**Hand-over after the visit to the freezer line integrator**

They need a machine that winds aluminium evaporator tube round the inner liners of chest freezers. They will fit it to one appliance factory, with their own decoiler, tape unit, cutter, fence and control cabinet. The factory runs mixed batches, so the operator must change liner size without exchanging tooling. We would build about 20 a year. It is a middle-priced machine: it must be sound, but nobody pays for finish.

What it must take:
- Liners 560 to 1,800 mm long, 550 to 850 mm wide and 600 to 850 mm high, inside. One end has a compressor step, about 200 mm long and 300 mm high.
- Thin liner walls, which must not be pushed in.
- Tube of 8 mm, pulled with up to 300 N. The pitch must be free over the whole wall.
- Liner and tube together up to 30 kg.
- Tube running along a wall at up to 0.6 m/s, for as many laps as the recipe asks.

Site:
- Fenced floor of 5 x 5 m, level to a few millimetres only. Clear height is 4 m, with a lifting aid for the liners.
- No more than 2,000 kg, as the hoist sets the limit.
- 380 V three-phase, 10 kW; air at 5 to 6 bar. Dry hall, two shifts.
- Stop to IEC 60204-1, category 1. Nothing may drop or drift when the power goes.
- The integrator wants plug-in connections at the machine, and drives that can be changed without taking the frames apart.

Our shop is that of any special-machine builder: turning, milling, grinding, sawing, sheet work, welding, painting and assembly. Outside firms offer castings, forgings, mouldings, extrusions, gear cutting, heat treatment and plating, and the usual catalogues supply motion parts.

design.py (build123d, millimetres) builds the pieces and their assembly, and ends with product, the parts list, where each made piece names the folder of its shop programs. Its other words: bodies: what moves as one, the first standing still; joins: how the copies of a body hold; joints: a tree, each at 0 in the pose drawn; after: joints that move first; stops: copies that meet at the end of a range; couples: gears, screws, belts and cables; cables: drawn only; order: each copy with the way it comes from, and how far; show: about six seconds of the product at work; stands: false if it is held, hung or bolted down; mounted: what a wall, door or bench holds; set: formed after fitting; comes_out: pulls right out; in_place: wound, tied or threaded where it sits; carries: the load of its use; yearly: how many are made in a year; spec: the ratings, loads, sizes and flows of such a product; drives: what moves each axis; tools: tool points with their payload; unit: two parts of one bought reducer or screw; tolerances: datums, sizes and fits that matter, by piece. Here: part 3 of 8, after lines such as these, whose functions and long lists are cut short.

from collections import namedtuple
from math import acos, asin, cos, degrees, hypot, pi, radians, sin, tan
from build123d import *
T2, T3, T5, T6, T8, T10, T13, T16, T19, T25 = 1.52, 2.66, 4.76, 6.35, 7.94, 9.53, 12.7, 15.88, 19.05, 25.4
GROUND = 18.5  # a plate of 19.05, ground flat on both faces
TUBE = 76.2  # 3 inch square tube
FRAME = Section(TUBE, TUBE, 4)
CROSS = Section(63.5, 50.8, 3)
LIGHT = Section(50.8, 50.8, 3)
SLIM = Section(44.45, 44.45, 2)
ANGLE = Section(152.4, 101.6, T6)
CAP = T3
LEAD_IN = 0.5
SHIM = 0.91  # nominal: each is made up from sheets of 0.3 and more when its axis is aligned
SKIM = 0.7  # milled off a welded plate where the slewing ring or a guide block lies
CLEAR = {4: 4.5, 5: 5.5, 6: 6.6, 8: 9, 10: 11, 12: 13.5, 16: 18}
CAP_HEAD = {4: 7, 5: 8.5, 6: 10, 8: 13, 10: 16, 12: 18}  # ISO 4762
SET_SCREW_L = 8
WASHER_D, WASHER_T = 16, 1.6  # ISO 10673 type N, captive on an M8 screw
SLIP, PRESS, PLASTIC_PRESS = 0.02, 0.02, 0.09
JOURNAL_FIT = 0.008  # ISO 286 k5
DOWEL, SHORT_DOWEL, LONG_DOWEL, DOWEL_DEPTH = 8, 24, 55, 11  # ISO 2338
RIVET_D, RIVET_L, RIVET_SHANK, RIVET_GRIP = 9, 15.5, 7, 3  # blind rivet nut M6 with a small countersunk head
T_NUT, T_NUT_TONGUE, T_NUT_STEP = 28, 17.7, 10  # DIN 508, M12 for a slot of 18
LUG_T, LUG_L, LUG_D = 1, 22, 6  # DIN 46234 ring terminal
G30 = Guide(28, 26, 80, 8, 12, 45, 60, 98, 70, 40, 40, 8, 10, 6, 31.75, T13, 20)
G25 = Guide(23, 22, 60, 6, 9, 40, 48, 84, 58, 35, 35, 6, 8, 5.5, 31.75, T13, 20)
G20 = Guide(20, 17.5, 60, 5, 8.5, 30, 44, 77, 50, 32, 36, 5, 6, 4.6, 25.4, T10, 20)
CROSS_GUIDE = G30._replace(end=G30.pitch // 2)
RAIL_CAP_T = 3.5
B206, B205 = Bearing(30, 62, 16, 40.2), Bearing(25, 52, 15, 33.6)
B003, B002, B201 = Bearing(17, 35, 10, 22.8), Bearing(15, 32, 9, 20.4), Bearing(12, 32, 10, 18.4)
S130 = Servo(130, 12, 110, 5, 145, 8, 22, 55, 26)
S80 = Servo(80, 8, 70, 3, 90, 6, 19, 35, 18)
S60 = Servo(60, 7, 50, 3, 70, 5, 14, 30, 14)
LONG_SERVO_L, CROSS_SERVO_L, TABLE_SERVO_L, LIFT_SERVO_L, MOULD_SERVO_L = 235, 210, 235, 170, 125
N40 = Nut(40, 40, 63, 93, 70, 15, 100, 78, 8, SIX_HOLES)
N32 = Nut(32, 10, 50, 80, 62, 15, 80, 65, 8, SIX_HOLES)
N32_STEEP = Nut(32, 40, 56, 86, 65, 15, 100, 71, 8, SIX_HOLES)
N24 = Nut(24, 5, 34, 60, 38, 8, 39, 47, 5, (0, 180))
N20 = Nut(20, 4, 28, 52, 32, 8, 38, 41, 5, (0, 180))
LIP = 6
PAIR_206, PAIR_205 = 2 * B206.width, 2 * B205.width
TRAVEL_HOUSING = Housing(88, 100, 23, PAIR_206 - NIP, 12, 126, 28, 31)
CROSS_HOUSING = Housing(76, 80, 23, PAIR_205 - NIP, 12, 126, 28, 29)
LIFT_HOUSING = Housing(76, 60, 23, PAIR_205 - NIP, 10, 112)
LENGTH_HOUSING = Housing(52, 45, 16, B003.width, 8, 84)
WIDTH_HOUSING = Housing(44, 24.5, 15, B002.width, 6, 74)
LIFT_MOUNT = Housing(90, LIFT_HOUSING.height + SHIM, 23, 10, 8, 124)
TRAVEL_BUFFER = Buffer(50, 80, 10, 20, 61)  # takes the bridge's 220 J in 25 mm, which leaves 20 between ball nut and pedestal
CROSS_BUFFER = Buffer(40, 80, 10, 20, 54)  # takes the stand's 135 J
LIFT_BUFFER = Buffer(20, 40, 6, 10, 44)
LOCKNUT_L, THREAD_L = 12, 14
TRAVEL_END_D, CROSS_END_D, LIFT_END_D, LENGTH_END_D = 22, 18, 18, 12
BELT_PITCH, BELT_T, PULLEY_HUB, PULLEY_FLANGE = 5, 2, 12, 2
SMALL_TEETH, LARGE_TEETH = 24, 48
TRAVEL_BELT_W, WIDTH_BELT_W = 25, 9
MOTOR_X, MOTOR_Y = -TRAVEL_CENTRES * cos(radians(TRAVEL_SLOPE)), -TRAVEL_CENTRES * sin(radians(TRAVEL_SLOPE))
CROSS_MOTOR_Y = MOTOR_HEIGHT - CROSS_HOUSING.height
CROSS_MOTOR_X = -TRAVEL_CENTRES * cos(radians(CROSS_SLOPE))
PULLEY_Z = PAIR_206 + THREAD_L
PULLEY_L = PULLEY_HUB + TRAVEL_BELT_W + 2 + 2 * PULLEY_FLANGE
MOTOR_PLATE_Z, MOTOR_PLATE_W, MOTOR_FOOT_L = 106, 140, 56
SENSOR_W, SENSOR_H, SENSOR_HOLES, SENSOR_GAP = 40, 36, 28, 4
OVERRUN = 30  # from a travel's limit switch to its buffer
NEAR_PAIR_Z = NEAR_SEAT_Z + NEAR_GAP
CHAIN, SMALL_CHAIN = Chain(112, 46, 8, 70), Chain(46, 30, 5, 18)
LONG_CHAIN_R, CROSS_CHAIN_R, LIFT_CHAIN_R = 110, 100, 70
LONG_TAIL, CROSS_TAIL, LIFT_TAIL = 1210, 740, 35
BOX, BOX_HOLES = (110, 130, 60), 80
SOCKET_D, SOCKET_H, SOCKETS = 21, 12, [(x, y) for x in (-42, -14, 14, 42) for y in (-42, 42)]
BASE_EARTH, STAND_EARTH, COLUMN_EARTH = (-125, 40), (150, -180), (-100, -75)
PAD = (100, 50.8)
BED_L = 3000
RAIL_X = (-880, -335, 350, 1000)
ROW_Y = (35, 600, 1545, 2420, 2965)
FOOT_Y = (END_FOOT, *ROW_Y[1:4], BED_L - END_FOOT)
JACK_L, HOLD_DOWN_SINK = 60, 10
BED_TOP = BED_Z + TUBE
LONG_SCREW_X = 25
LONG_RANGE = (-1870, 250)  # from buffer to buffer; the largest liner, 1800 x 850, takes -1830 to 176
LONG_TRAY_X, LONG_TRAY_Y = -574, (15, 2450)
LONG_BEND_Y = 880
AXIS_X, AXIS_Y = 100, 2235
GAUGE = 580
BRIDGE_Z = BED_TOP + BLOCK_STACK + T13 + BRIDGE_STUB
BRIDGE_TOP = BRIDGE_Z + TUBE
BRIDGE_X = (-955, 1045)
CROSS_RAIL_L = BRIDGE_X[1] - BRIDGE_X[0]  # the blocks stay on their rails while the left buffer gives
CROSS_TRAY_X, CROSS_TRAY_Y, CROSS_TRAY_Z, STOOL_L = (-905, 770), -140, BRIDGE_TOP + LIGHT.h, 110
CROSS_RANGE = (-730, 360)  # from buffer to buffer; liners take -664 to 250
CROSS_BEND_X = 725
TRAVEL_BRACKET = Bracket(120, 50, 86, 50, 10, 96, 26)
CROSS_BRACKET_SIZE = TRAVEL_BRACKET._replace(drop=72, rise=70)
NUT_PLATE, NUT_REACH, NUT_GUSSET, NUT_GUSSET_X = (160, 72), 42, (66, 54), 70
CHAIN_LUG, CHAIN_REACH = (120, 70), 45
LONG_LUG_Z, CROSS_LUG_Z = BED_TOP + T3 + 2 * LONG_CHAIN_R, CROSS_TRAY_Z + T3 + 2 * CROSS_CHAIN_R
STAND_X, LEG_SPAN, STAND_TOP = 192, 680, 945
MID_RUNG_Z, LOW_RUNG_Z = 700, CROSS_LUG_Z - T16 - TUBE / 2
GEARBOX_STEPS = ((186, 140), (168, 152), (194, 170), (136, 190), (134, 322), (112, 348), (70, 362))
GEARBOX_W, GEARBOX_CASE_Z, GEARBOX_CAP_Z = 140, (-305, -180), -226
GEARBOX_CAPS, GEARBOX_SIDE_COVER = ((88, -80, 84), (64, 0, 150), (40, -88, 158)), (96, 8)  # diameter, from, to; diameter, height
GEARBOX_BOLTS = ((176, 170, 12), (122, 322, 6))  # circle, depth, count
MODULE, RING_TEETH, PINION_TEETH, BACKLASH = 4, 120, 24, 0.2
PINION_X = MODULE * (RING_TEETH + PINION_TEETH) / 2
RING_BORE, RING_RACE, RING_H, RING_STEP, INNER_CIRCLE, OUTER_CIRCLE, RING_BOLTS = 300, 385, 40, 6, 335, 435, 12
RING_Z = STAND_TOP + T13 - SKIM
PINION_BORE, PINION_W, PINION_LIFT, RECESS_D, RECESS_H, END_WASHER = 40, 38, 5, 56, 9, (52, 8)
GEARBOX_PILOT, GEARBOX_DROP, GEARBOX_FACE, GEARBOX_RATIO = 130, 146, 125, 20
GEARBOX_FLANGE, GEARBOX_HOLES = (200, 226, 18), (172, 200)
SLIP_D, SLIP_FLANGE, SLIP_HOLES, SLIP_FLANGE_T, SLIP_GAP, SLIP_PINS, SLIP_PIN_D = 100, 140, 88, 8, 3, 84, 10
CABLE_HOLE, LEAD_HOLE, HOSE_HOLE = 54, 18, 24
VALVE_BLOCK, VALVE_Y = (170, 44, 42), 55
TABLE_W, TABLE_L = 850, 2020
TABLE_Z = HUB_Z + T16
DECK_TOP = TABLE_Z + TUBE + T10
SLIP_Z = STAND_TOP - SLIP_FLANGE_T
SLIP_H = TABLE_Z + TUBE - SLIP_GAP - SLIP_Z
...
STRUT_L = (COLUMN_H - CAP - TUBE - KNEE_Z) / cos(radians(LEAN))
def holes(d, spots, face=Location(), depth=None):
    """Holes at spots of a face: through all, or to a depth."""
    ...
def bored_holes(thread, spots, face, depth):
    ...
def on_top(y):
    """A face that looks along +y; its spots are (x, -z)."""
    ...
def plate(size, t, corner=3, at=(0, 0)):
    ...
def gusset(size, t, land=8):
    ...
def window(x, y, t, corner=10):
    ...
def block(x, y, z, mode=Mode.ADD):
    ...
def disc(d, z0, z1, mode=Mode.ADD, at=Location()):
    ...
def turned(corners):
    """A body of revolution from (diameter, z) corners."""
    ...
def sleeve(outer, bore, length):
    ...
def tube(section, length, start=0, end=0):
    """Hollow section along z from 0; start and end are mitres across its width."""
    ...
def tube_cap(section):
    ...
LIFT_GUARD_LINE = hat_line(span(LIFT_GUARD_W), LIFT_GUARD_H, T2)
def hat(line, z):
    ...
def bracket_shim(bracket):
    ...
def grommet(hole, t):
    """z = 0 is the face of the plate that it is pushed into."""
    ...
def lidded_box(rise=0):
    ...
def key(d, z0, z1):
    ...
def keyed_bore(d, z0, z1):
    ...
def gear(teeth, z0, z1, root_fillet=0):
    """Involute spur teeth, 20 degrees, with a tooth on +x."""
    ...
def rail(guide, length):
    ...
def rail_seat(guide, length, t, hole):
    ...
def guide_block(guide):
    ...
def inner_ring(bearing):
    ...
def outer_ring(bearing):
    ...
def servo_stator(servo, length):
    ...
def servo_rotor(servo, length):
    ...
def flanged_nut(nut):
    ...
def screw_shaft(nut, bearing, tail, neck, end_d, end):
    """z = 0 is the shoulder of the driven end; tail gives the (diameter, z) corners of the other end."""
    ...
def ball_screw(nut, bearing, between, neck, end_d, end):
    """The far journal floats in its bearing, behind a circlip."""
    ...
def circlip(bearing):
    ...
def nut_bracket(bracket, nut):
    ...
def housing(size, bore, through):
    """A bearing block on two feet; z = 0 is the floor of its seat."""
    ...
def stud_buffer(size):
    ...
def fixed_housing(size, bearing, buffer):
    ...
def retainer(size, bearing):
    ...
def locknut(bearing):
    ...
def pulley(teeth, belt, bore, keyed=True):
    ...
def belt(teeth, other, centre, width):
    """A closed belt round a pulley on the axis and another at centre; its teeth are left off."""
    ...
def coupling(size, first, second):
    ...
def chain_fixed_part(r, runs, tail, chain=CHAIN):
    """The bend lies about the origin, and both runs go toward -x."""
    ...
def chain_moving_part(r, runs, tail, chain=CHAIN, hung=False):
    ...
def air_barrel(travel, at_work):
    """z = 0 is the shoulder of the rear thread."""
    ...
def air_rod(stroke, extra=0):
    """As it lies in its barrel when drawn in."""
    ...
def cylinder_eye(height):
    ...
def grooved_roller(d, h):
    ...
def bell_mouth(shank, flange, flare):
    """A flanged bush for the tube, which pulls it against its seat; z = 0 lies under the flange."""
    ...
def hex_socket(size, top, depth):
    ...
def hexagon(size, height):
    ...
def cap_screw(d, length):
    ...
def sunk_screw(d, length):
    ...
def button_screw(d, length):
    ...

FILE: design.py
def make_filler_beam():
    with BuildPart() as p:
        plate(FILLER_BEAM, T16)
        holes(CLEAR[8], grid(REST_HOLES, 0, *REST_AT))
        window([STOP_X + end + s * T_NUT / 2 for end, s in zip(STOP_RANGE, BOTH)], [STOP_Y + y for y in span(STOP_SLOT)], T16, 2)
    return p.part


def make_filler_stop():  # tapped, and run up under the head of its screw, so that it has no play
    with BuildPart() as p:
        sleeve(*STOP)
    return p.part


def make_filler_cylinder_eye():
    with BuildPart() as p:
        cylinder_eye(FILLER_CYLINDER_Z)
    return p.part


def make_filler_rail_seat():
    with BuildPart() as p:
        rail_seat(G20, FILLER_RAIL_L, FILLER_SEAT_T, G20.screw)
    return p.part


def make_liner_rest():
    with BuildPart() as p:
        plate(REST[:2], REST[2], 0)
        holes(8, grid(REST_HOLES, 0), FLIP, 26)
    return p.part


def make_filler_plate():
    with BuildPart() as p:
        plate((FILLER_PLATE_X[1] - FILLER_PLATE_X[0], FILLER_PLATE_W), GROUND, at=(sum(FILLER_PLATE_X) / 2, 0))
        bored_holes(G20.tap, FILLER_BLOCK_SCREWS, Pos(0, 0, GROUND), GROUND - FILLER_GRIP)
    return p.part


def make_filler_lug():
    with BuildPart() as p:
        high = FILLER_PLATE_Z - FILLER_CYLINDER_Z
        plate((31.75, high + 15), FILLER_LUG_T, 0, (0, (high - 15) / 2))
        holes(ROD_THREAD, [(0, 0)])
    return p.part


def make_filler_upright():
    with BuildPart() as p:
        tube(SLIM, FLOOR_Z - CAP - FILLER_Z)
    return p.part


def make_filler_rung():
    with BuildPart() as p:
        tube(SLIM, FILLER_W - 2 * SLIM.w)
    return p.part


def make_slim_cap():
    with BuildPart() as p:
        tube_cap(SLIM)
    return p.part


# ---------------------------------------------------------------- column
def make_column_pad():
    with BuildPart() as p:
        plate((90, 150), T13, at=(0, 30))
        holes(CLEAR[16], [(0, 75)])
    return p.part


def make_column_upright():
    with BuildPart() as p:
        tube(FRAME, COLUMN_H - CAP - T13)
    return p.part


def make_column_leg():
    with BuildPart() as p:
        tube(FRAME, KNEE_Z - T13)
    return p.part


def make_column_strut():
    with BuildPart() as p:
        tube(FRAME, STRUT_L, -LEAN, -LEAN)
    return p.part


def make_column_base_rung():
    with BuildPart() as p:
        tube(FRAME, COLUMN_D - 2 * TUBE)
    return p.part


def make_column_lower_rung():
    with BuildPart() as p:
        tube(FRAME, side_rung_length(SIDE_RUNG_Z[0]), end=-LEAN)
    return p.part


def make_column_upper_rung():
    with BuildPart() as p:
        tube(FRAME, side_rung_length(SIDE_RUNG_Z[1]), end=-LEAN)
    return p.part


def make_column_top_rung():
    with BuildPart() as p:
        tube(FRAME, TOP_RUNG_L)
    return p.part


def make_column_cross_rung():
    with BuildPart() as p:
        tube(FRAME, COLUMN_GAUGE - TUBE)
    return p.part


def make_column_front_rung():
    with BuildPart() as p:
        tube(SLIM, COLUMN_GAUGE - TUBE)
    return p.part


def make_lift_rail_seat():
    with BuildPart() as p:
        rail_seat(G25, LIFT_RAIL_L, G25.seat_t, G25.screw)
    return p.part


def make_lower_bearing_plate():
    with BuildPart() as p:
        plate((BEARING_PLATE_W, LOWER_PLATE_Z[1] - LOWER_PLATE_Z[0]), T13, 0, (0, sum(LOWER_PLATE_Z) / 2 - LIFT_SHOULDER_Z))
        holes(LIFT_HOUSING.screw, housing_screws(LIFT_HOUSING))
        holes(LIFT_MOUNT.screw, grid(LIFT_MOUNT.across, 0, 0, LIFT_MOUNT.seat - LIFT_MOTOR_Z - housing_mid(LIFT_MOUNT)))
        holes(6, [COLUMN_EARTH])
        holes(5, LIFT_GUARD_SCREWS)
    return p.part


def make_upper_bearing_plate():
    with BuildPart() as p:
        shoulder = LIFT_SHOULDER_Z + LIFT_SPAN
        block(span(COLUMN_GAUGE - TUBE - 10), (shoulder - UPPER_PLATE_Z[1], shoulder - UPPER_PLATE_Z[0]), (0, T13))
        block(span(BEARING_PLATE_W), (shoulder - UPPER_PLATE_Z[0] - 55, shoulder - UPPER_PLATE_Z[0]), (0, T13))
        holes(LIFT_HOUSING.screw, housing_screws(LIFT_HOUSING))
    return p.part


def make_stop_lug():
    with BuildPart() as p:
        plate(STOP_LUG, T13, 0, (STOP_LUG_REACH - STOP_LUG[0] / 2, 0))
        holes(6, [(0, 0)])
    return p.part


def make_chain_stub():
    with BuildPart() as p:
        tube(LIGHT, (COLUMN_GAUGE - TUBE + CHAIN_LUG[0]) / 2)
    return p.part


def make_chain_hanger():
    with BuildPart() as p:
        high = SIDE_RUNG_Z[1] - LIFT_CHAIN_ENDS[0] + 15
        plate((CHAIN.w, high + 25), T10, at=(0, (high - 25) / 2))
        holes(6, grid(CHAIN.holes, 0))
    return p.part


def make_lift_housing():
    with BuildPart() as p:
        fixed_housing(LIFT_HOUSING, B205, LIFT_BUFFER)
    return p.part


def make_lift_housing_shim():
    with BuildPart() as p:
        plate((LIFT_HOUSING.across + 2 * LIFT_HOUSING.screw + 4, PAIR_205 + LIP), SHIM)
        holes(CLEAR[LIFT_HOUSING.screw], grid(LIFT_HOUSING.across, 0))
    return p.part


def make_lift_retainer():
    with BuildPart() as p:
        retainer(LIFT_HOUSING, B205)
    return p.part


def make_lift_motor_mount():
    with BuildPart() as p:
        housing(LIFT_MOUNT, S80.pilot, S80.pilot)
        holes(S80.screw, servo_holes(S80))
    return p.part


def make_lift_nut_bracket():
    with BuildPart() as p:
        nut_bracket(LIFT_BRACKET, N32)
    return p.part


def make_lift_nut_shim():
    with BuildPart() as p:
        bracket_shim(LIFT_BRACKET)
    return p.part


def make_lift_guard():
    with BuildPart() as p:
        hat(LIFT_GUARD_LINE, LIFT_GUARD_Z)
    return p.part


def make_guard_post():
    with BuildPart() as p:
        tube(SLIM, GUARD_POST_H - T10 - CAP)
    return p.part


def make_guard_post_foot():
    with BuildPart() as p:
        plate(GUARD_POST_FOOT, T10)
        holes(CLEAR[8], grid(0, GUARD_POST_HOLES))
    return p.part


# ---------------------------------------------------------------- head
def make_back_plate():
    with BuildPart() as p:
        plate((BACK_PLATE_W, BACK_PLATE_Z[1] - BACK_PLATE_Z[0]), T16, at=(0, sum(BACK_PLATE_Z) / 2 - SHELF_TOP))
        with Locations(*grid(COLUMN_GAUGE, 0)):
            block(span(BLOCK_LAND_W), [z - SHELF_TOP for z in BACK_PLATE_Z], (T16 - SKIM, T16), Mode.SUBTRACT)
        bored_holes(G25.tap, [(y, z - SHELF_TOP) for y, z in BACK_PLATE_SCREWS + RAIL_CLAMP_SCREWS], FLIP, T16 - SKIM - LIFT_GRIP)
        holes(ROD_HOLE, grid(ROD_GAUGE, 0, SLIDE_AXIS_Y, BUSHING_AXIS))  # the guide rods pass when the head is drawn in
        holes(CLEAR[LIFT_BRACKET.screw], LIFT_NUT_SCREWS)
        holes(CLEAR[6], CHAIN_ARM_SCREWS)
        holes(HOSE_HOLE - PRESS, [(LINE_Y, LINE_Z)])  # for the entry bush
        holes(HOSE_HOLE, [(HOSE_Y, HEAD_CYLINDER_Z)])  # for the air hoses and switch leads
    return p.part


def make_shelf():
    with BuildPart() as p:
        plate((SHELF_L, BACK_PLATE_W), T13, 0, (-SHELF_L / 2, 0))
        holes(CLEAR[8], BUSHING_SCREWS)
        holes(12, GUIDE_ROLLERS)
        holes(6, [(BANK_X[0] - x, LINE_Y - y) for x, y in FIXED_BAR_SCREWS + PRESSURE_BAR_SCREWS])
    return p.part


def make_shelf_gusset():
    with BuildPart() as p:
        gusset(SHELF_GUSSET, T10, SHELF_GUSSET[2])
    return p.part

def make_head_cylinder_eye():
    with BuildPart() as p:
        cylinder_eye(HEAD_CYLINDER_Z)
    return p.part


def make_bank_plate():
    with BuildPart() as p:
        plate(BANK_PLATE, T10, 0, (0, BANK_PLATE[1] / 2 - LINE_Z))
        holes(6, FIXED_BAR_SCREWS + PRESSURE_BAR_SCREWS)
    return p.part


def make_setting_lug():
    with BuildPart() as p:
        plate(SETTING_LUG, T10, 0, (0, SETTING_LUG[1] / 2 - SETTING_Z))
        holes(6, [(0, 0)])
    return p.part


def make_entry_bush():
    with BuildPart() as p:
        bell_mouth(ENTRY_SHANK, ENTRY_FLANGE, ENTRY_FLARE)
    return p.part


def make_chain_arm():
    with BuildPart() as p:
        plate((T13, CHAIN_ARM_H), LIFT_STACK + CHAIN_PLATE_X[1], 0)
        holes(6, grid(0, CHAIN_ARM_H - 19), FLIP, 15)
    return p.part


def make_chain_plate():
    with BuildPart() as p:
        width = CHAIN.w / 2 + CHAIN_ARM_Y + T10
        plate((width, CHAIN_ARM_H), T10, 0, ((width - CHAIN.w) / 2, 0))
        holes(6, grid(CHAIN.holes, 0))
    return p.part


def make_fixed_roll_bar():
    with BuildPart() as p:
        plate(ROLL_BAR, T13, at=(0, -ROLL_BAR_Y))
        holes(8, FIXED_ROLLS)
        holes(CLEAR[6], FIXED_BAR_SCREWS)
    return p.part


def make_pressure_roll_bar():
    with BuildPart() as p:
        plate(ROLL_BAR, T13, at=(0, ROLL_BAR_Y))
        holes(8, PRESSURE_ROLLS)
        with BuildSketch():
            with Locations(*PRESSURE_BAR_SCREWS):
                SlotCenterToCenter(6, CLEAR[6], rotation=90)
        extrude(amount=T13, mode=Mode.SUBTRACT)
    return p.part


def make_roll_spacer():
    with BuildPart() as p:
        sleeve(*ROLL_SPACER)
    return p.part


def make_roller_spacer():
    with BuildPart() as p:
        sleeve(*SPACER)
    return p.part


def make_short_roller_spacer():
    with BuildPart() as p:
        sleeve(*SHORT_SPACER)
    return p.part


def make_guide_roller():
    with BuildPart() as p:
        grooved_roller(GUIDE_ROLLER_D, ROLLER_H)
    return p.part


def make_laying_roller():
    with BuildPart() as p:
        grooved_roller(LAYING_D, LAYING_H)
    return p.part


def make_guide_rod():
    with BuildPart() as p:
        disc(GUIDE_ROD_D, 0, GUIDE_ROD_L)
        holes(10, [(0, 0)], FLIP, 24)
    return p.part


def make_head_plate():
    with BuildPart() as p:
        plate((HEAD_PLATE_W, HEAD_PLATE_Z[1] - HEAD_PLATE_Z[0]), HEAD_PLATE_T, at=(0, sum(HEAD_PLATE_Z) / 2))
        holes(CLEAR[10], grid(ROD_GAUGE, 0, 0, BUSHING_AXIS))
        holes(CLEAR[8], [(0, z) for z in ARM_SCREWS])
        holes(ROD_THREAD, [(0, HEAD_CYLINDER_Z)])
    return p.part


def make_roller_arm():
    with BuildPart() as p:
        under = LAYING_Z + LAYING_H + SPACER[2]
        low, heel, throat = ARM_HEEL
        with BuildSketch() as outline:
            Polygon((0, low), (heel, low), (throat, under), (ARM_L, under), (ARM_L, ARM_TIP), (0, ARM_TOP), align=None)
            fillet([v for v in outline.vertices() if v.X in (heel, throat)], 20)
        extrude(amount=ARM_T)
        holes(8, [(-z, ARM_T / 2) for z in ARM_SCREWS], TO_LEFT, 22)
        holes(12, [(ROLLER_REACH, ARM_T / 2)], Pos(0, under) * TO_FRONT, 34)
        holes(CLEAR[5], [(HOLDER_REACH + T10 / 2, z) for z in HOLDER_SCREWS])
    return p.part


def make_nozzle_holder():
    with BuildPart() as p:
        (x, y), (low, high), r = NOZZLE_AT, HOLDER_Z, HOLDER_EYE
        with BuildSketch() as outline:
            Polygon((0, high), (0, low), (x - r, y + r / 2), (x - r, y - r), (x + r, y - r), (x + r, y + r), (HOLDER_NECK, high), align=None)
            fillet([v for v in outline.vertices() if v.X > 1], 10)
        extrude(amount=T10)
        holes(NOZZLE[0] - PRESS, [NOZZLE_AT])
        holes(5, [(-z, T10 / 2) for z in HOLDER_SCREWS], TO_LEFT, 14)
    return p.part


def make_tube_nozzle():
    with BuildPart() as p:
        bell_mouth(NOZZLE, NOZZLE_FLANGE, NOZZLE_FLARE)
    return p.part


# ---------------------------------------------------------------- bought units
def make_long_rail():
    with BuildPart() as p:
        rail(G30, BED_L)
    return p.part


def make_cross_rail():
    with BuildPart() as p:
        rail(CROSS_GUIDE, CROSS_RAIL_L)
    return p.part


def make_rail_cap():  # z = 0 is the floor of its counterbore
    with BuildPart() as p:
        disc(CAP_HEAD[G30.screw] + 1, G30.sink - RAIL_CAP_T, G30.sink)
    return p.part


def make_block_30():
    with BuildPart() as p:
        guide_block(G30)
    return p.part


def make_lift_rail():
    with BuildPart() as p:
        rail(G25, LIFT_RAIL_L)
    return p.part


def make_block_25():
    with BuildPart() as p:
        guide_block(G25)
    return p.part


def make_rail_clamp():
    with BuildPart() as p:
        hub, reach, length = RAIL_CLAMP_LEVER
        guide_block(RAIL_CLAMP)
        disc(hub, 20, reach, at=Pos(0, 20, 0) * TO_LEFT)
        block((-reach, 10 - reach), (15, 25), (0, length))
    return p.part


def make_length_rail():
    with BuildPart() as p:
        rail(G20, TABLE_L)
    return p.part


def make_width_rail():
    with BuildPart() as p:
        rail(G20, SADDLE[0])
    return p.part


def make_filler_rail():
    with BuildPart() as p:
        rail(G20, FILLER_RAIL_L)
    return p.part


def make_block_20():
    with BuildPart() as p:
        guide_block(G20)
    return p.part


def make_long_screw():
    with BuildPart() as p:
        d, journal = B206.bore, B206.bore + JOURNAL_FIT
        tail = [(0, NEAR_END), (d - 2, NEAR_END), (d, NEAR_END + 1), (d, NEAR_THREAD), (journal, NEAR_THREAD), (journal, NEAR_SHOULDER), (N40.d, NEAR_SHOULDER)]
        screw_shaft(N40, B206, tail, PULLEY_Z, TRAVEL_END_D, PULLEY_Z + PULLEY_L)
    return p.part


def make_cross_screw():
    with BuildPart() as p:
        ball_screw(N32_STEEP, B205, CROSS_SPAN, PULLEY_Z, CROSS_END_D, PULLEY_Z + PULLEY_L)
    return p.part


def make_travel_nut():
    with BuildPart() as p:
        flanged_nut(N40)
    return p.part


def make_cross_nut():
    with BuildPart() as p:
        flanged_nut(N32_STEEP)
    return p.part


def make_lift_screw():
    with BuildPart() as p:
        ball_screw(N32, B205, LIFT_SPAN, PAIR_205 + THREAD_L, LIFT_END_D, LIFT_END)
    return p.part


def make_lift_nut():
    with BuildPart() as p:
        flanged_nut(N32)
    return p.part


def make_length_screw():
    with BuildPart() as p:
        d, end = B003.bore + JOURNAL_FIT, LENGTH_HOUSING_Z + LIP + 2
        turned([(0, -end), (d - 2, -end), (d, 1 - end), (d, -LENGTH_SHOULDER), (N24.d - 2, -LENGTH_SHOULDER), (N24.d, 1 - LENGTH_SHOULDER),
                (N24.d, LENGTH_SHOULDER - 1), (N24.d - 2, LENGTH_SHOULDER), (d, LENGTH_SHOULDER), (d, end), (LENGTH_END_D, end), (LENGTH_END_D, LENGTH_END), (0, LENGTH_END)])
        key(LENGTH_END_D, end + 4, LENGTH_END - 1)
    return p.part


def make_length_nut():
    with BuildPart() as p:
        flanged_nut(N24)
    return p.part


def make_width_screw():
    with BuildPart() as p:
        d, end = B002.bore + JOURNAL_FIT, WIDTH_HOUSING_Z + 3
        half = [(N20.d, WIDTH_SHOULDER), (d, WIDTH_SHOULDER), (d, end - 1), (d - 2, end), (0, end)]
        turned([(across, -z) for across, z in reversed(half)] + half)
        block(span(N20.d), (N20.d / 2 - 1, N20.d), (WIDTH_PULLEY_Z, WIDTH_PULLEY_Z + PULLEY_HUB), Mode.SUBTRACT)
    return p.part


def make_width_nut():
    with BuildPart() as p:
        flanged_nut(N20)
    return p.part


def make_inner_ring_7206():
    with BuildPart() as p:
        inner_ring(B206)
    return p.part


def make_outer_ring_7206():
    with BuildPart() as p:
        outer_ring(B206)
    return p.part


def make_inner_ring_7205():
    with BuildPart() as p:
        inner_ring(B205)
    return p.part


def make_outer_ring_7205():
    with BuildPart() as p:
        outer_ring(B205)
    return p.part


def make_inner_ring_6205():
    with BuildPart() as p:
        inner_ring(B205)
    return p.part


def make_outer_ring_6205():
    with BuildPart() as p:
        outer_ring(B205)
    return p.part


def make_inner_ring_6003():
    with BuildPart() as p:
        inner_ring(B003)
    return p.part


def make_outer_ring_6003():
    with BuildPart() as p:
        outer_ring(B003)
    return p.part


def make_inner_ring_6002():
    with BuildPart() as p:
        inner_ring(B002)
    return p.part


def make_outer_ring_6002():
    with BuildPart() as p:
        outer_ring(B002)
    return p.part


def make_inner_ring_6201():
    with BuildPart() as p:
        inner_ring(B201)
    return p.part


def make_outer_ring_6201():
    with BuildPart() as p:
        outer_ring(B201)
    return p.part


def make_circlip_25():
    with BuildPart() as p:
        circlip(B205)
    return p.part


def make_locknut_m30():
    with BuildPart() as p:
        locknut(B206)
    return p.part


def make_locknut_m25():
    with BuildPart() as p:
        locknut(B205)
    return p.part


def make_long_servo_stator():
    with BuildPart() as p:
        servo_stator(S130, LONG_SERVO_L)
    return p.part


def make_long_servo_rotor():
    with BuildPart() as p:
        servo_rotor(S130, LONG_SERVO_L)
    return p.part


def make_cross_servo_stator():
    with BuildPart() as p:
        servo_stator(S130, CROSS_SERVO_L)
    return p.part


def make_cross_servo_rotor():
    with BuildPart() as p:
        servo_rotor(S130, CROSS_SERVO_L)
    return p.part


def make_table_servo_stator():
    with BuildPart() as p:
        servo_stator(S130, TABLE_SERVO_L)
    return p.part


def make_table_servo_rotor():
    with BuildPart() as p:
        servo_rotor(S130, TABLE_SERVO_L)
    return p.part


def make_lift_servo_stator():
    with BuildPart() as p:
        servo_stator(S80, LIFT_SERVO_L)
    return p.part


def make_lift_servo_rotor():
    with BuildPart() as p:
        servo_rotor(S80, LIFT_SERVO_L)
    return p.part


def make_mould_servo_stator():
    with BuildPart() as p:
        servo_stator(S60, MOULD_SERVO_L)
    return p.part


def make_mould_servo_rotor():
    with BuildPart() as p:
        servo_rotor(S60, MOULD_SERVO_L)
    return p.part


def make_screw_pulley():
    with BuildPart() as p:
        pulley(LARGE_TEETH, TRAVEL_BELT_W, TRAVEL_END_D)
    return p.part


def make_cross_pulley():
    with BuildPart() as p:
        pulley(LARGE_TEETH, TRAVEL_BELT_W, CROSS_END_D)
    return p.part


def make_motor_pulley():
    with BuildPart() as p:
        pulley(SMALL_TEETH, TRAVEL_BELT_W, S130.shaft)
    return p.part


def make_travel_belt():
    with BuildPart() as p:
        belt(LARGE_TEETH, SMALL_TEETH, (MOTOR_X, MOTOR_Y), TRAVEL_BELT_W)
    return p.part


def make_width_screw_pulley():
    with BuildPart() as p:
        pulley(SMALL_TEETH, WIDTH_BELT_W, N20.d, keyed=False)
    return p.part


def make_width_motor_pulley():
    with BuildPart() as p:
        pulley(SMALL_TEETH, WIDTH_BELT_W, S60.shaft)
    return p.part


def make_width_belt():
    with BuildPart() as p:
        belt(SMALL_TEETH, SMALL_TEETH, WIDTH_MOTOR, WIDTH_BELT_W)
    return p.part


def make_length_coupling():
    with BuildPart() as p:
        coupling(MOULD_COUPLING, LENGTH_END_D, S60.shaft)
    return p.part


def make_lift_coupling():
    with BuildPart() as p:
        coupling(LIFT_COUPLING, LIFT_END_D, S80.shaft)
    return p.part


def make_buffer():
    with BuildPart() as p:
        stud_buffer(LIFT_BUFFER)
    return p.part


def make_travel_buffer():
    with BuildPart() as p:
        stud_buffer(TRAVEL_BUFFER)
    return p.part


def make_cross_buffer():
    with BuildPart() as p:
        stud_buffer(CROSS_BUFFER)
    return p.part


def make_slewing_inner_ring():
    with BuildPart() as p:
        turned([(RING_BORE, 0), (RING_RACE, 0), (RING_RACE, 15), (RING_RACE + 16, 23), (RING_RACE, 31), (RING_RACE, RING_H), (RING_BORE, RING_H)])
        holes(CLEAR[12], ring_holes(INNER_CIRCLE))
        holes(DOWEL - PRESS, ring_dowels(INNER_CIRCLE))
        holes(20, ring_holes(INNER_CIRCLE), Pos(0, 0, RING_H), 12)
    return p.part


def make_slewing_gear_ring():
    with BuildPart() as p:
        gear(RING_TEETH, RING_STEP, RING_STEP + RING_H)
        with BuildSketch(Plane.XZ):
            race = RING_RACE / 2 + 0.05
            Polygon((0, 0), (race, 0), (race, 15), (race + 8, 23), (race, 31), (race, 2 * RING_H), (0, 2 * RING_H), align=None)
        revolve(axis=Axis.Z, mode=Mode.SUBTRACT)
        holes(12, ring_holes(OUTER_CIRCLE))
        holes(DOWEL - PRESS, ring_dowels(OUTER_CIRCLE))
    return p.part


def make_gearbox_case():
    with BuildPart() as p:
        inlet = Pos(0, GEARBOX_FACE, -GEARBOX_DROP) * TO_REAR
        plate(GEARBOX_FLANGE[:2], -GEARBOX_FLANGE[2], 8)
        disc(GEARBOX_PILOT, 0, 10)
        top = 0
        for d, depth in GEARBOX_STEPS:
            disc(d, -depth, top)
            top = -depth
        with BuildSketch(Plane.XY.offset(GEARBOX_CASE_Z[0])):
            RectangleRounded(GEARBOX_W, GEARBOX_W, 20)
        extrude(amount=GEARBOX_CASE_Z[1] - GEARBOX_CASE_Z[0])
        for cap in GEARBOX_CAPS:
            disc(*cap, at=Pos(0, 0, GEARBOX_CAP_Z) * TO_RIGHT)
        disc(GEARBOX_SIDE_COVER[0], 0, GEARBOX_W / 2 + GEARBOX_SIDE_COVER[1], at=Pos(0, 0, sum(GEARBOX_CASE_Z) / 2) * TO_FRONT)
        for circle, depth, count in GEARBOX_BOLTS:
            with BuildSketch(Plane.XY.offset(-depth)):
                with PolarLocations(circle / 2, count, 180 / count):
                    Circle(CAP_HEAD[5] / 2)
            extrude(amount=-5)
        disc(S130.frame - 8, -GEARBOX_FACE, 0, at=inlet)
        block(span(S130.frame), (GEARBOX_FACE - 14, GEARBOX_FACE), (-GEARBOX_DROP - S130.frame / 2, -GEARBOX_DROP + S130.frame / 2))
        disc(50.06, -GEARBOX_DROP - 30, 10, Mode.SUBTRACT)
        disc(100.2, -50, -20, Mode.SUBTRACT)
        holes(S130.pilot, [(0, 0)], inlet, S130.pilot_h + 1)
        holes(44.06, [(0, 0)], inlet, GEARBOX_FACE)
        disc(72.2, -80, -60, Mode.SUBTRACT, inlet)
        holes(S130.screw, servo_holes(S130), inlet, 14)
        holes(CLEAR[10], grid(*GEARBOX_HOLES), depth=GEARBOX_FLANGE[2])
        holes(DOWEL - PRESS, grid(0, GEARBOX_HOLES[1]), depth=GEARBOX_FLANGE[2])
    return p.part


def make_gearbox_output():
    with BuildPart() as p:
        shoulder, d = T13 + PINION_LIFT, PINION_BORE - SLIP
        tip = shoulder + PINION_W - RECESS_H - 1
        turned([(0, -GEARBOX_DROP - 29), (50, -GEARBOX_DROP - 29), (50, -49.95), (100, -49.95), (100, -20.05), (50, -20.05), (50, shoulder),
                (d, shoulder), (d, tip - 1), (d - 2, tip), (0, tip)])
        key(PINION_BORE, shoulder + 1, tip - 2)
        holes(10, [(0, 0)], Pos(0, 0, tip), 24)
    return p.part


def make_gearbox_input():
    with BuildPart() as p:
        disc(44, 10, GEARBOX_FACE - 26)
        disc(72, 60.05, 79.95)
        keyed_bore(S130.shaft, 10, S130.shaft_l + 1)
    return p.part


def make_slip_ring_stator():
    with BuildPart() as p:
        turned([(0, 0), (SLIP_FLANGE, 0), (SLIP_FLANGE, SLIP_FLANGE_T), (SLIP_D, SLIP_FLANGE_T), (SLIP_D, SLIP_H - 30), (60.06, SLIP_H - 30),
                (60.06, SLIP_H - 40), (70.2, SLIP_H - 40), (70.2, 20), (0, 20)])
        holes(CLEAR[6], grid(SLIP_HOLES, SLIP_HOLES))
    return p.part


def make_slip_ring_rotor():
    with BuildPart() as p:
        turned([(0, 20.05), (70, 20.05), (70, SLIP_H - 40.05), (60, SLIP_H - 40.05), (60, SLIP_H - SLIP_FLANGE_T), (SLIP_D, SLIP_H - SLIP_FLANGE_T),
                (SLIP_D, SLIP_H), (0, SLIP_H)])
        for x, y in grid(SLIP_PINS, 0):  # the deck turns it by two pins, with play
            disc(SLIP_PIN_D, SLIP_H, SLIP_H + SLIP_GAP + T10 - 1, at=Pos(x, y))
    return p.part


def make_long_chain_end():
    with BuildPart() as p:
        chain_fixed_part(LONG_CHAIN_R, LONG_RUNS, LONG_TAIL)
    return p.part


def make_long_chain():
    with BuildPart() as p:
        chain_moving_part(LONG_CHAIN_R, LONG_RUNS, LONG_TAIL)
    return p.part


def make_cross_chain_end():
    with BuildPart() as p:
        chain_fixed_part(CROSS_CHAIN_R, CROSS_RUNS, CROSS_TAIL)
    return p.part


def make_cross_chain():
    with BuildPart() as p:
        chain_moving_part(CROSS_CHAIN_R, CROSS_RUNS, CROSS_TAIL)
    return p.part


def make_lift_chain_end():
    with BuildPart() as p:
        chain_fixed_part(LIFT_CHAIN_R, LIFT_RUNS, LIFT_TAIL)
    return p.part


def make_lift_chain():
    with BuildPart() as p:
        chain_moving_part(LIFT_CHAIN_R, LIFT_RUNS, LIFT_TAIL)
    return p.part


def make_saddle_chain_end():
    with BuildPart() as p:
        chain_fixed_part(SADDLE_CHAIN_R, SADDLE_RUNS, SADDLE_TAIL, SMALL_CHAIN)
    return p.part


def make_saddle_chain():
    with BuildPart() as p:
        chain_moving_part(SADDLE_CHAIN_R, SADDLE_RUNS, SADDLE_TAIL, SMALL_CHAIN, hung=True)
    return p.part


def make_proximity_switch():
    with BuildPart() as p:
        plate((SENSOR_W, SENSOR_W), SENSOR_H)
        holes(CLEAR[5], grid(SENSOR_HOLES, 0))
        holes(9.5, grid(SENSOR_HOLES, 0), Pos(0, 0, SENSOR_H), SENSOR_H - 12)
    return p.part


def make_connector_box():
    with BuildPart() as p:
        lidded_box()
        for x, y in SOCKETS:
            disc(SOCKET_D, BOX[2], BOX[2] + SOCKET_H, at=Pos(x, y))
            holes(SOCKET_D - 4, [(x, y)], Pos(0, 0, BOX[2] + SOCKET_H), SOCKET_H - 2)
            block((x - 1, x + 1), (y + SOCKET_D / 2 - 4, y + SOCKET_D / 2 - 1), (BOX[2], BOX[2] + SOCKET_H))
        disc(14, BOX[2], BOX[2] + SOCKET_H)
        holes(9, [(0, 0)], Pos(0, 0, BOX[2] + SOCKET_H), SOCKET_H)
    return p.part


def make_input_module():
    with BuildPart() as p:
        lidded_box(TABLE_BOX_RISE)
    return p.part


def make_valve_block():
    with BuildPart() as p:
        plate(VALVE_BLOCK[:2], VALVE_BLOCK[2])
        holes(CLEAR[5], grid(BOX_HOLES, 0))
        holes(11, grid(BOX_HOLES, 0), Pos(0, 0, VALVE_BLOCK[2]), VALVE_BLOCK[2] - 12)
        holes(9, [(x, VALVE_BLOCK[2] / 2) for x in (-70, -50, -30)], Pos(0, -VALVE_BLOCK[1] / 2) * TO_FRONT, 8)
    return p.part


def make_filler_cylinder():
    with BuildPart() as p:
        air_barrel(FILLER_RANGE, 0)
    return p.part


def make_filler_piston_rod():
    with BuildPart() as p:
        air_rod(FILLER_RANGE[1] - FILLER_RANGE[0])
    return p.part


def make_head_cylinder():
    with BuildPart() as p:
        air_barrel(HEAD_RANGE, HEAD_AT_WORK)
    return p.part


def make_head_piston_rod():
    with BuildPart() as p:
        air_rod(HEAD_RANGE[1] - HEAD_RANGE[0], HEAD_ROD_EXTRA)
    return p.part


def make_linear_bushing():
    with BuildPart() as p:
        w, h, length = BUSHING
        block(span(w), (-BUSHING_AXIS, h - BUSHING_AXIS), span(length))
        chamfer(p.edges().filter_by(Axis.Z).group_by(Axis.Y)[-1], 12)
        holes(GUIDE_ROD_D + 0.04, [(0, 0)])
        holes(8, grid(*BUSHING_HOLES), Pos(0, -BUSHING_AXIS) * TO_FRONT, 18)
    return p.part


def make_roll_hub():
    with BuildPart() as p:
        sleeve(14, 8, ROLL_W)
    return p.part


def make_straightener_roll():
    with BuildPart() as p:
        sleeve(ROLL_D, 14.1, ROLL_W)
        with Locations((0, 0, ROLL_W / 2)):
            Torus(ROLL_ROOT / 2 + GROOVE_R, GROOVE_R, mode=Mode.SUBTRACT)
    return p.part


def make_deck_grommet():
    with BuildPart() as p:
        grommet(CABLE_HOLE, T10)
    return p.part


def make_lead_grommet():
    with BuildPart() as p:
        grommet(LEAD_HOLE, T13)
    return p.part


def make_hose_grommet():
    with BuildPart() as p:
        grommet(HOSE_HOLE, T16)
    return p.part


def make_earth_terminal():
    with BuildPart() as p:
        disc(11, 0, LUG_T)
        block((0, LUG_L), span(LUG_D - 2), (0, LUG_T))
        disc(LUG_D, LUG_L / 2, LUG_L, at=Pos(0, 0, (LUG_D + LUG_T) / 2) * TO_RIGHT)
        holes(CLEAR[6], [(0, 0)])
    return p.part


# ---------------------------------------------------------------- fasteners
def make_rivet_nut():
    with BuildPart() as p:
        turned([(CLEAR[6], 0), (RIVET_D + 2 * LEAD_IN, 0), (RIVET_D, -LEAD_IN), (RIVET_D, -RIVET_GRIP), (RIVET_D + 3, -RIVET_GRIP), (RIVET_D, -RIVET_GRIP - 2),
                (RIVET_D, -RIVET_L), (6, -RIVET_L), (6, -RIVET_SHANK), (CLEAR[6], -RIVET_SHANK)])
    return p.part


def make_slot_nut():
    with BuildPart() as p:
        plate((T_NUT, T_NUT), -T_NUT_STEP, 2)
        plate((T_NUT, T_NUT_TONGUE), T_NUT_STEP, 2)
        holes(12, [(0, 0)])
    return p.part


def make_jack_screw():
    with BuildPart() as p:
        hexagon(18, 7.5)
        disc(12, -JACK_L, 0)
    return p.part


def make_jack_nut():
    with BuildPart() as p:
        hexagon(18, 10.8)
        holes(12, [(0, 0)])
    return p.part


def make_clamp_screw():
    with BuildPart() as p:
        turned([(0, -CLAMP_SCREW_L), (8, -CLAMP_SCREW_L), (8, 0), (KNOB_HUB, 0), (KNOB_HUB, KNOB_H / 2), (KNOB_D, KNOB_H / 2), (KNOB_D, KNOB_H), (0, KNOB_H)])
        with PolarLocations(KNOB_D / 2 + 2, 7):
            Cylinder(5, 2 * KNOB_H, mode=Mode.SUBTRACT)
    return p.part


def make_pivot_screw():
    with BuildPart() as p:
        d, tip = PIVOT_D - PIVOT_PLAY, -PIVOT_L - PIVOT_THREAD_L
        turned([(0, tip), (PIVOT_THREAD, tip), (PIVOT_THREAD, -PIVOT_L), (d, -PIVOT_L), (d, 0), (PIVOT_HEAD[0], 0), PIVOT_HEAD, (0, PIVOT_HEAD[1])])
        hex_socket(5, PIVOT_HEAD[1], 4)
    return p.part


def make_setting_screw():
    with BuildPart() as p:
        hexagon(10, 4)
        disc(6, -SETTING_L, 0)
    return p.part


def make_setting_nut():
    with BuildPart() as p:
        hexagon(10, 5.2)
        holes(6, [(0, 0)])
    return p.part


def make_short_dowel():
    with BuildPart() as p:
        disc(DOWEL, 0, SHORT_DOWEL)
        chamfer(p.edges().filter_by(GeomType.CIRCLE), DOWEL / 10)
    return p.part


def make_long_dowel():
    with BuildPart() as p:
        disc(DOWEL, 0, LONG_DOWEL)
        chamfer(p.edges().filter_by(GeomType.CIRCLE), DOWEL / 10)
    return p.part


def make_set_screw():
    with BuildPart() as p:
        disc(6, -SET_SCREW_L, 0)
        hex_socket(3, 0, 3)
    return p.part


def make_button_screw_m5x10():
    with BuildPart() as p:
        button_screw(5, 10)
    return p.part


def make_button_screw_m6x16():
    with BuildPart() as p:
        button_screw(6, 16)
    return p.part


def make_screw_m4x25():
    with BuildPart() as p:
        cap_screw(4, 25)
    return p.part


def make_screw_m5x16():
    with BuildPart() as p:
        cap_screw(5, 16)
    return p.part


def make_screw_m5x20():
    with BuildPart() as p:
        cap_screw(5, 20)
    return p.part


def make_screw_m5x30():
    with BuildPart() as p:
        cap_screw(5, 30)
    return p.part


def make_screw_m5x40():
    with BuildPart() as p:
        cap_screw(5, 40)
    return p.part


def make_screw_m5x50():
    with BuildPart() as p:
        cap_screw(5, 50)
    return p.part


def make_screw_m6x8():
    with BuildPart() as p:
        cap_screw(6, 8)
    return p.part


def make_screw_m6x10():
    with BuildPart() as p:
        cap_screw(6, 10)
    return p.part


def make_screw_m6x16():
    with BuildPart() as p:
        cap_screw(6, 16)
    return p.part


def make_screw_m6x20():
    with BuildPart() as p:
        cap_screw(6, 20)
    return p.part


def make_screw_m6x25():
    with BuildPart() as p:
        cap_screw(6, 25)
    return p.part


def make_screw_m6x30():
    with BuildPart() as p:
        cap_screw(6, 30)
    return p.part


def make_screw_m8x16():
    with BuildPart() as p:
        cap_screw(8, 16)
    return p.part


def make_washer_screw_m8x20():  # its washer spans a slot of the motor foot
    with BuildPart() as p:
        cap_screw(8, 20)
        disc(WASHER_D, -WASHER_T, 0)
    return p.part


def make_screw_m8x20():
    with BuildPart() as p:
        cap_screw(8, 20)
    return p.part


def make_screw_m8x25():
    with BuildPart() as p:
        cap_screw(8, 25)
    return p.part


def make_screw_m8x35():
    with BuildPart() as p:
        cap_screw(8, 35)
    return p.part


def make_screw_m8x40():
    with BuildPart() as p:
        cap_screw(8, 40)
    return p.part


def make_screw_m8x50():
    with BuildPart() as p:
        cap_screw(8, 50)
    return p.part


def make_screw_m10x25():
    with BuildPart() as p:
        cap_screw(10, 25)
    return p.part


def make_screw_m10x30():
    with BuildPart() as p:
        cap_screw(10, 30)
    return p.part


def make_screw_m10x35():
    with BuildPart() as p:
        cap_screw(10, 35)
    return p.part


def make_screw_m10x40():
    with BuildPart() as p:
        cap_screw(10, 40)
    return p.part


def make_screw_m10x45():
    with BuildPart() as p:
        cap_screw(10, 45)
    return p.part


def make_screw_m10x60():
    with BuildPart() as p:
        cap_screw(10, 60)
    return p.part


def make_screw_m12x35():
    with BuildPart() as p:
        cap_screw(12, 35)
    return p.part


def make_screw_m12x40():
    with BuildPart() as p:
        cap_screw(12, 40)
    return p.part


def make_screw_m12x50():
    with BuildPart() as p:
        cap_screw(12, 50)
    return p.part

def make_screw_m12x80():
    with BuildPart() as p:
        cap_screw(12, 80)
    return p.part


def make_sunk_screw_m6x12():
    with BuildPart() as p:
        sunk_screw(6, 12)
    return p.part


def make_sunk_screw_m6x20():
    with BuildPart() as p:
        sunk_screw(6, 20)
    return p.part


def make_sunk_screw_m10x25():
    with BuildPart() as p:
        sunk_screw(10, 25)
    return p.part


# ---------------------------------------------------------------- where the units stand
LONG_TRACKS = [Pos(x, 0, BED_TOP + G30.seat_t) * TO_REAR for x in RAIL_X]
FEET = [Pos(x, y) for x in RAIL_X for y in FOOT_Y]
JACKS = [foot * Pos(*spot) for foot in FEET for spot in JACK_SPOTS]
BED_BOX = Pos(LONG_TRAY_X, ROW_Y[-1] + CROSS.w / 2, BED_TOP - CROSS.h / 2) * TO_REAR

BRIDGE = Pos(0, AXIS_Y, BRIDGE_Z + TUBE / 2)
LONG_BLOCKS = [Pos(x, AXIS_Y + s * GAUGE / 2, BED_TOP + G30.seat_t + G30.height) for x in RAIL_X for s in BOTH]
CROSS_TRACKS = [Pos((sum(BRIDGE_X) - CROSS_RAIL_L) / 2, AXIS_Y + s * GAUGE / 2, BRIDGE_TOP + G30.seat_t) * TO_RIGHT for s in BOTH]
CROSS_BLOCKS = [Pos(x, y, BRIDGE_TOP + G30.seat_t + G30.height) for x, y in grid(LEG_SPAN, GAUGE, STAND_X, AXIS_Y)]

LONG_NUT = Pos(LONG_SCREW_X, AXIS_Y + (GAUGE + TUBE) / 2 + NUT_REACH, BED_TOP + T13 + TRAVEL_HOUSING.height) * TO_REAR  # behind the bridge
CROSS_NUT = Pos(STAND_X - (LEG_SPAN + TUBE) / 2 - NUT_REACH, AXIS_Y, BRIDGE_TOP + T13 + CROSS_HOUSING.height) * TO_LEFT
LONG_BRACKET, CROSS_BRACKET = (nut * Pos(0, 0, TRAVEL_BRACKET.t / 2) * FLIP for nut in (LONG_NUT, CROSS_NUT))
LONG_SCREW = LONG_NUT * Pos(0, 0, LONG_TO_SHOULDER + LONG_RANGE[1])
CROSS_SCREW = CROSS_NUT * Pos(0, 0, CROSS_TO_SHOULDER - CROSS_RANGE[0])
LONG_PEDESTAL, CROSS_PEDESTAL = LONG_SCREW * Pos(0, 0, -LONG_SPAN) * FLIP, CROSS_SCREW * Pos(0, 0, -CROSS_SPAN) * FLIP
NEAR_PAIR = LONG_PEDESTAL * Pos(0, 0, NEAR_PAIR_Z)
LONG_MOTOR = LONG_SCREW * Pos(MOTOR_X, MOTOR_Y, MOTOR_PLATE_Z + T10) * FLIP
CROSS_MOTOR = CROSS_SCREW * Pos(CROSS_MOTOR_X, CROSS_MOTOR_Y, MOTOR_PLATE_Z + T10) * FLIP
SEAT, CROSS_SEAT = on_top(-TRAVEL_HOUSING.height), on_top(-CROSS_HOUSING.height)  # the faces that the housings stand on
NEAR_SENSOR_X = LONG_SCREW_X - TRAVEL_HOUSING.w / 2 - SENSOR_GAP - SENSOR_H
NEAR_SENSOR_Y = LONG_PEDESTAL.position.Y + LIP - LONG_RANGE[0] - OVERRUN + SENSOR_W / 2
BRIDGE_PAD = Pos(NEAR_SENSOR_X - T10, NEAR_SENSOR_Y, BRIDGE_Z - PAD[1] / 2) * TO_RIGHT
LONG_LIMITS = LONG_SCREW * SEAT * Pos(*DRIVE_SENSOR), BRIDGE_PAD * Pos(0, 0, T10)
CROSS_LIMITS = CROSS_SCREW * CROSS_SEAT * Pos(*DRIVE_SENSOR), CROSS_PEDESTAL * CROSS_SEAT * Pos(*PEDESTAL_SENSOR)
LONG_NUT_PLATE, CROSS_NUT_PLATE = (nut * FLIP * on_top(size.rise + SHIM) for nut, size in ((LONG_NUT, TRAVEL_BRACKET), (CROSS_NUT, CROSS_BRACKET_SIZE)))
LONG_CHAIN = Pos(LONG_TRAY_X, LONG_BEND_Y, BED_TOP + T3 + CHAIN.h / 2 + LONG_CHAIN_R) * TO_LEFT
CROSS_CHAIN = Pos(CROSS_BEND_X, AXIS_Y + CROSS_TRAY_Y, CROSS_TRAY_Z + T3 + CHAIN.h / 2 + CROSS_CHAIN_R) * TO_FRONT
LONG_LUG = Pos(LONG_TRAY_X, LONG_CHAIN_Y, LONG_LUG_Z) * Rot(Z=180)
CROSS_LUG = Pos(CROSS_CHAIN_X, AXIS_Y + CROSS_TRAY_Y, CROSS_LUG_Z) * Rot(Z=90)

STAND = Pos(STAND_X, AXIS_Y)
VALVE_PAD = STAND * Pos(-LEG_SPAN / 2, VALVE_Y, LOW_RUNG_Z + TUBE / 2)
STAND_FACE = Pos(AXIS_X, AXIS_Y, STAND_TOP + T13)
RING = Pos(AXIS_X, AXIS_Y, RING_Z)
SLIP_RING = Pos(AXIS_X, AXIS_Y, SLIP_Z)
GEARBOX = Pos(AXIS_X + PINION_X, AXIS_Y, STAND_TOP)
PINION = GEARBOX * Rot(Z=180 / PINION_TEETH)
TABLE_MOTOR = GEARBOX * Pos(0, GEARBOX_FACE, -GEARBOX_DROP) * TO_FRONT

TABLE = Pos(AXIS_X, AXIS_Y, TABLE_Z + TUBE / 2)
TABLE_BOX = TABLE * Pos(-TABLE_W / 2, TABLE_BOX_Y, 6) * TO_LEFT
DECK = Pos(AXIS_X, AXIS_Y, DECK_TOP)
LENGTH_TRACKS = [Pos(AXIS_X + s * MOULD_GAUGE / 2, AXIS_Y - TABLE_L / 2, RISER_TOP + G20.seat_t) * TO_REAR for s in BOTH]
LENGTH_SCREW = DECK * Pos(0, 0, LENGTH_HOUSING.height) * TO_FRONT
LENGTH_MOTOR = LENGTH_SCREW * Pos(0, 0, LENGTH_MOTOR_Z) * FLIP
DECK_ENDS = (DECK, DECK * Rot(Z=180))
SADDLE_CHAINS = [end * Pos(SADDLE_CHAIN_X, -SADDLE_BEND_Y, SMALL_CHAIN.h / 2 + SADDLE_CHAIN_R) * TO_LEFT for end in DECK_ENDS]
ENDS = (Location(), FLIP)
FRONT_SADDLE, REAR_SADDLE = (Pos(AXIS_X, AXIS_Y, SADDLE_TOP) * Rot(Z=a) * Pos(0, -SADDLE_Y) for a in (0, 180))
FRONT_SCREW, REAR_SCREW = (saddle * Pos(0, WIDTH_SCREW_Y, WIDTH_HOUSING.height) * TO_RIGHT for saddle in (FRONT_SADDLE, REAR_SADDLE))
FRONT_MOTOR, REAR_MOTOR = (screw * Pos(*WIDTH_MOTOR, -T10) for screw in (FRONT_SCREW, REAR_SCREW))
FRONT_TRACKS, REAR_TRACKS = ([saddle * Pos(-SADDLE[0] / 2, y, WIDTH_SEAT_T) * TO_RIGHT for y in WIDTH_RAIL_Y] for saddle in (FRONT_SADDLE, REAR_SADDLE))
FRONT_RIGHT, FRONT_LEFT, REAR_LEFT, REAR_RIGHT = (saddle * Pos(s * SLIDE_X, 0, -SADDLE_TOP) for saddle in (FRONT_SADDLE, REAR_SADDLE) for s in (1, -1))
TUBE_CLAMP = REAR_RIGHT * Pos(-POST_W / 2, SHORT_POST_Y + ANGLE.wall, CLAMP_Z) * TO_REAR
CLAMP_SCREW = TUBE_CLAMP * Pos(CLAMP_SLOT[0] + CLAMP_SCREW_L, CLAMP_AXIS, T19 / 2) * TO_RIGHT
FILLER = Pos(AXIS_X, AXIS_Y, FILLER_BEAM_TOP)
FILLER_TRACK = FILLER * Pos(FILLER_RAIL_X, FILLER_RAIL_Y, FILLER_SEAT_T) * TO_RIGHT
FILLER_CYLINDER = FILLER * Pos(FILLER_EYE_X, FILLER_CYLINDER_Y, FILLER_CYLINDER_Z) * TO_RIGHT
EYE, PIVOT = Pos(0, 0, -CYL_PIVOT - T19 / 2), Pos(PIVOT_L - EYE_GAP / 2, 0, -CYL_PIVOT) * TO_RIGHT  # on either cylinder
FILLER_STOP = FILLER * Pos(STOP_X, STOP_Y)
FILLER_FRAME = Pos(AXIS_X + FILLER_FRAME_X, AXIS_Y)

COLUMN = Pos(COLUMN_X, COLUMN_Y)
SIDES = [COLUMN * Pos(0, s * COLUMN_GAUGE / 2) for s in BOTH]
TOP_RUNG_Z, KNEE_RUNG_Z, BASE_RUNG_Z = COLUMN_H - CAP - TUBE / 2, KNEE_Z - TUBE / 2, T13 + TUBE / 2
CROSS_RUNGS = ((TUBE / 2, BASE_RUNG_Z), (strut_x(KNEE_Z), BASE_RUNG_Z), (strut_x(KNEE_Z), KNEE_RUNG_Z), (strut_x(COLUMN_H - TUBE), TOP_RUNG_Z))
COLUMN_BOX = COLUMN * Pos(COLUMN_D, 0, KNEE_RUNG_Z) * TO_RIGHT
COLUMN_VALVE_PAD = SIDES[1] * Pos(COLUMN_VALVE_X, 0, KNEE_Z)
LIFT_PADS = [COLUMN * Pos(TUBE / 2, (COLUMN_GAUGE - TUBE) / 2, z) * TO_FRONT * Rot(Z=90) for z in LIFT_SENSOR_Z]
LIFT_TRACKS = [side * Pos(-G25.seat_t, 0, LIFT_RAIL_Z) * Rot(Z=90) for side in SIDES]
LIFT_SCREW = COLUMN * Pos(LIFT_SCREW_X, 0, LIFT_SHOULDER_Z) * Rot(Z=90) * FLIP
LIFT_TOP = LIFT_SCREW * Pos(0, 0, -LIFT_SPAN) * FLIP
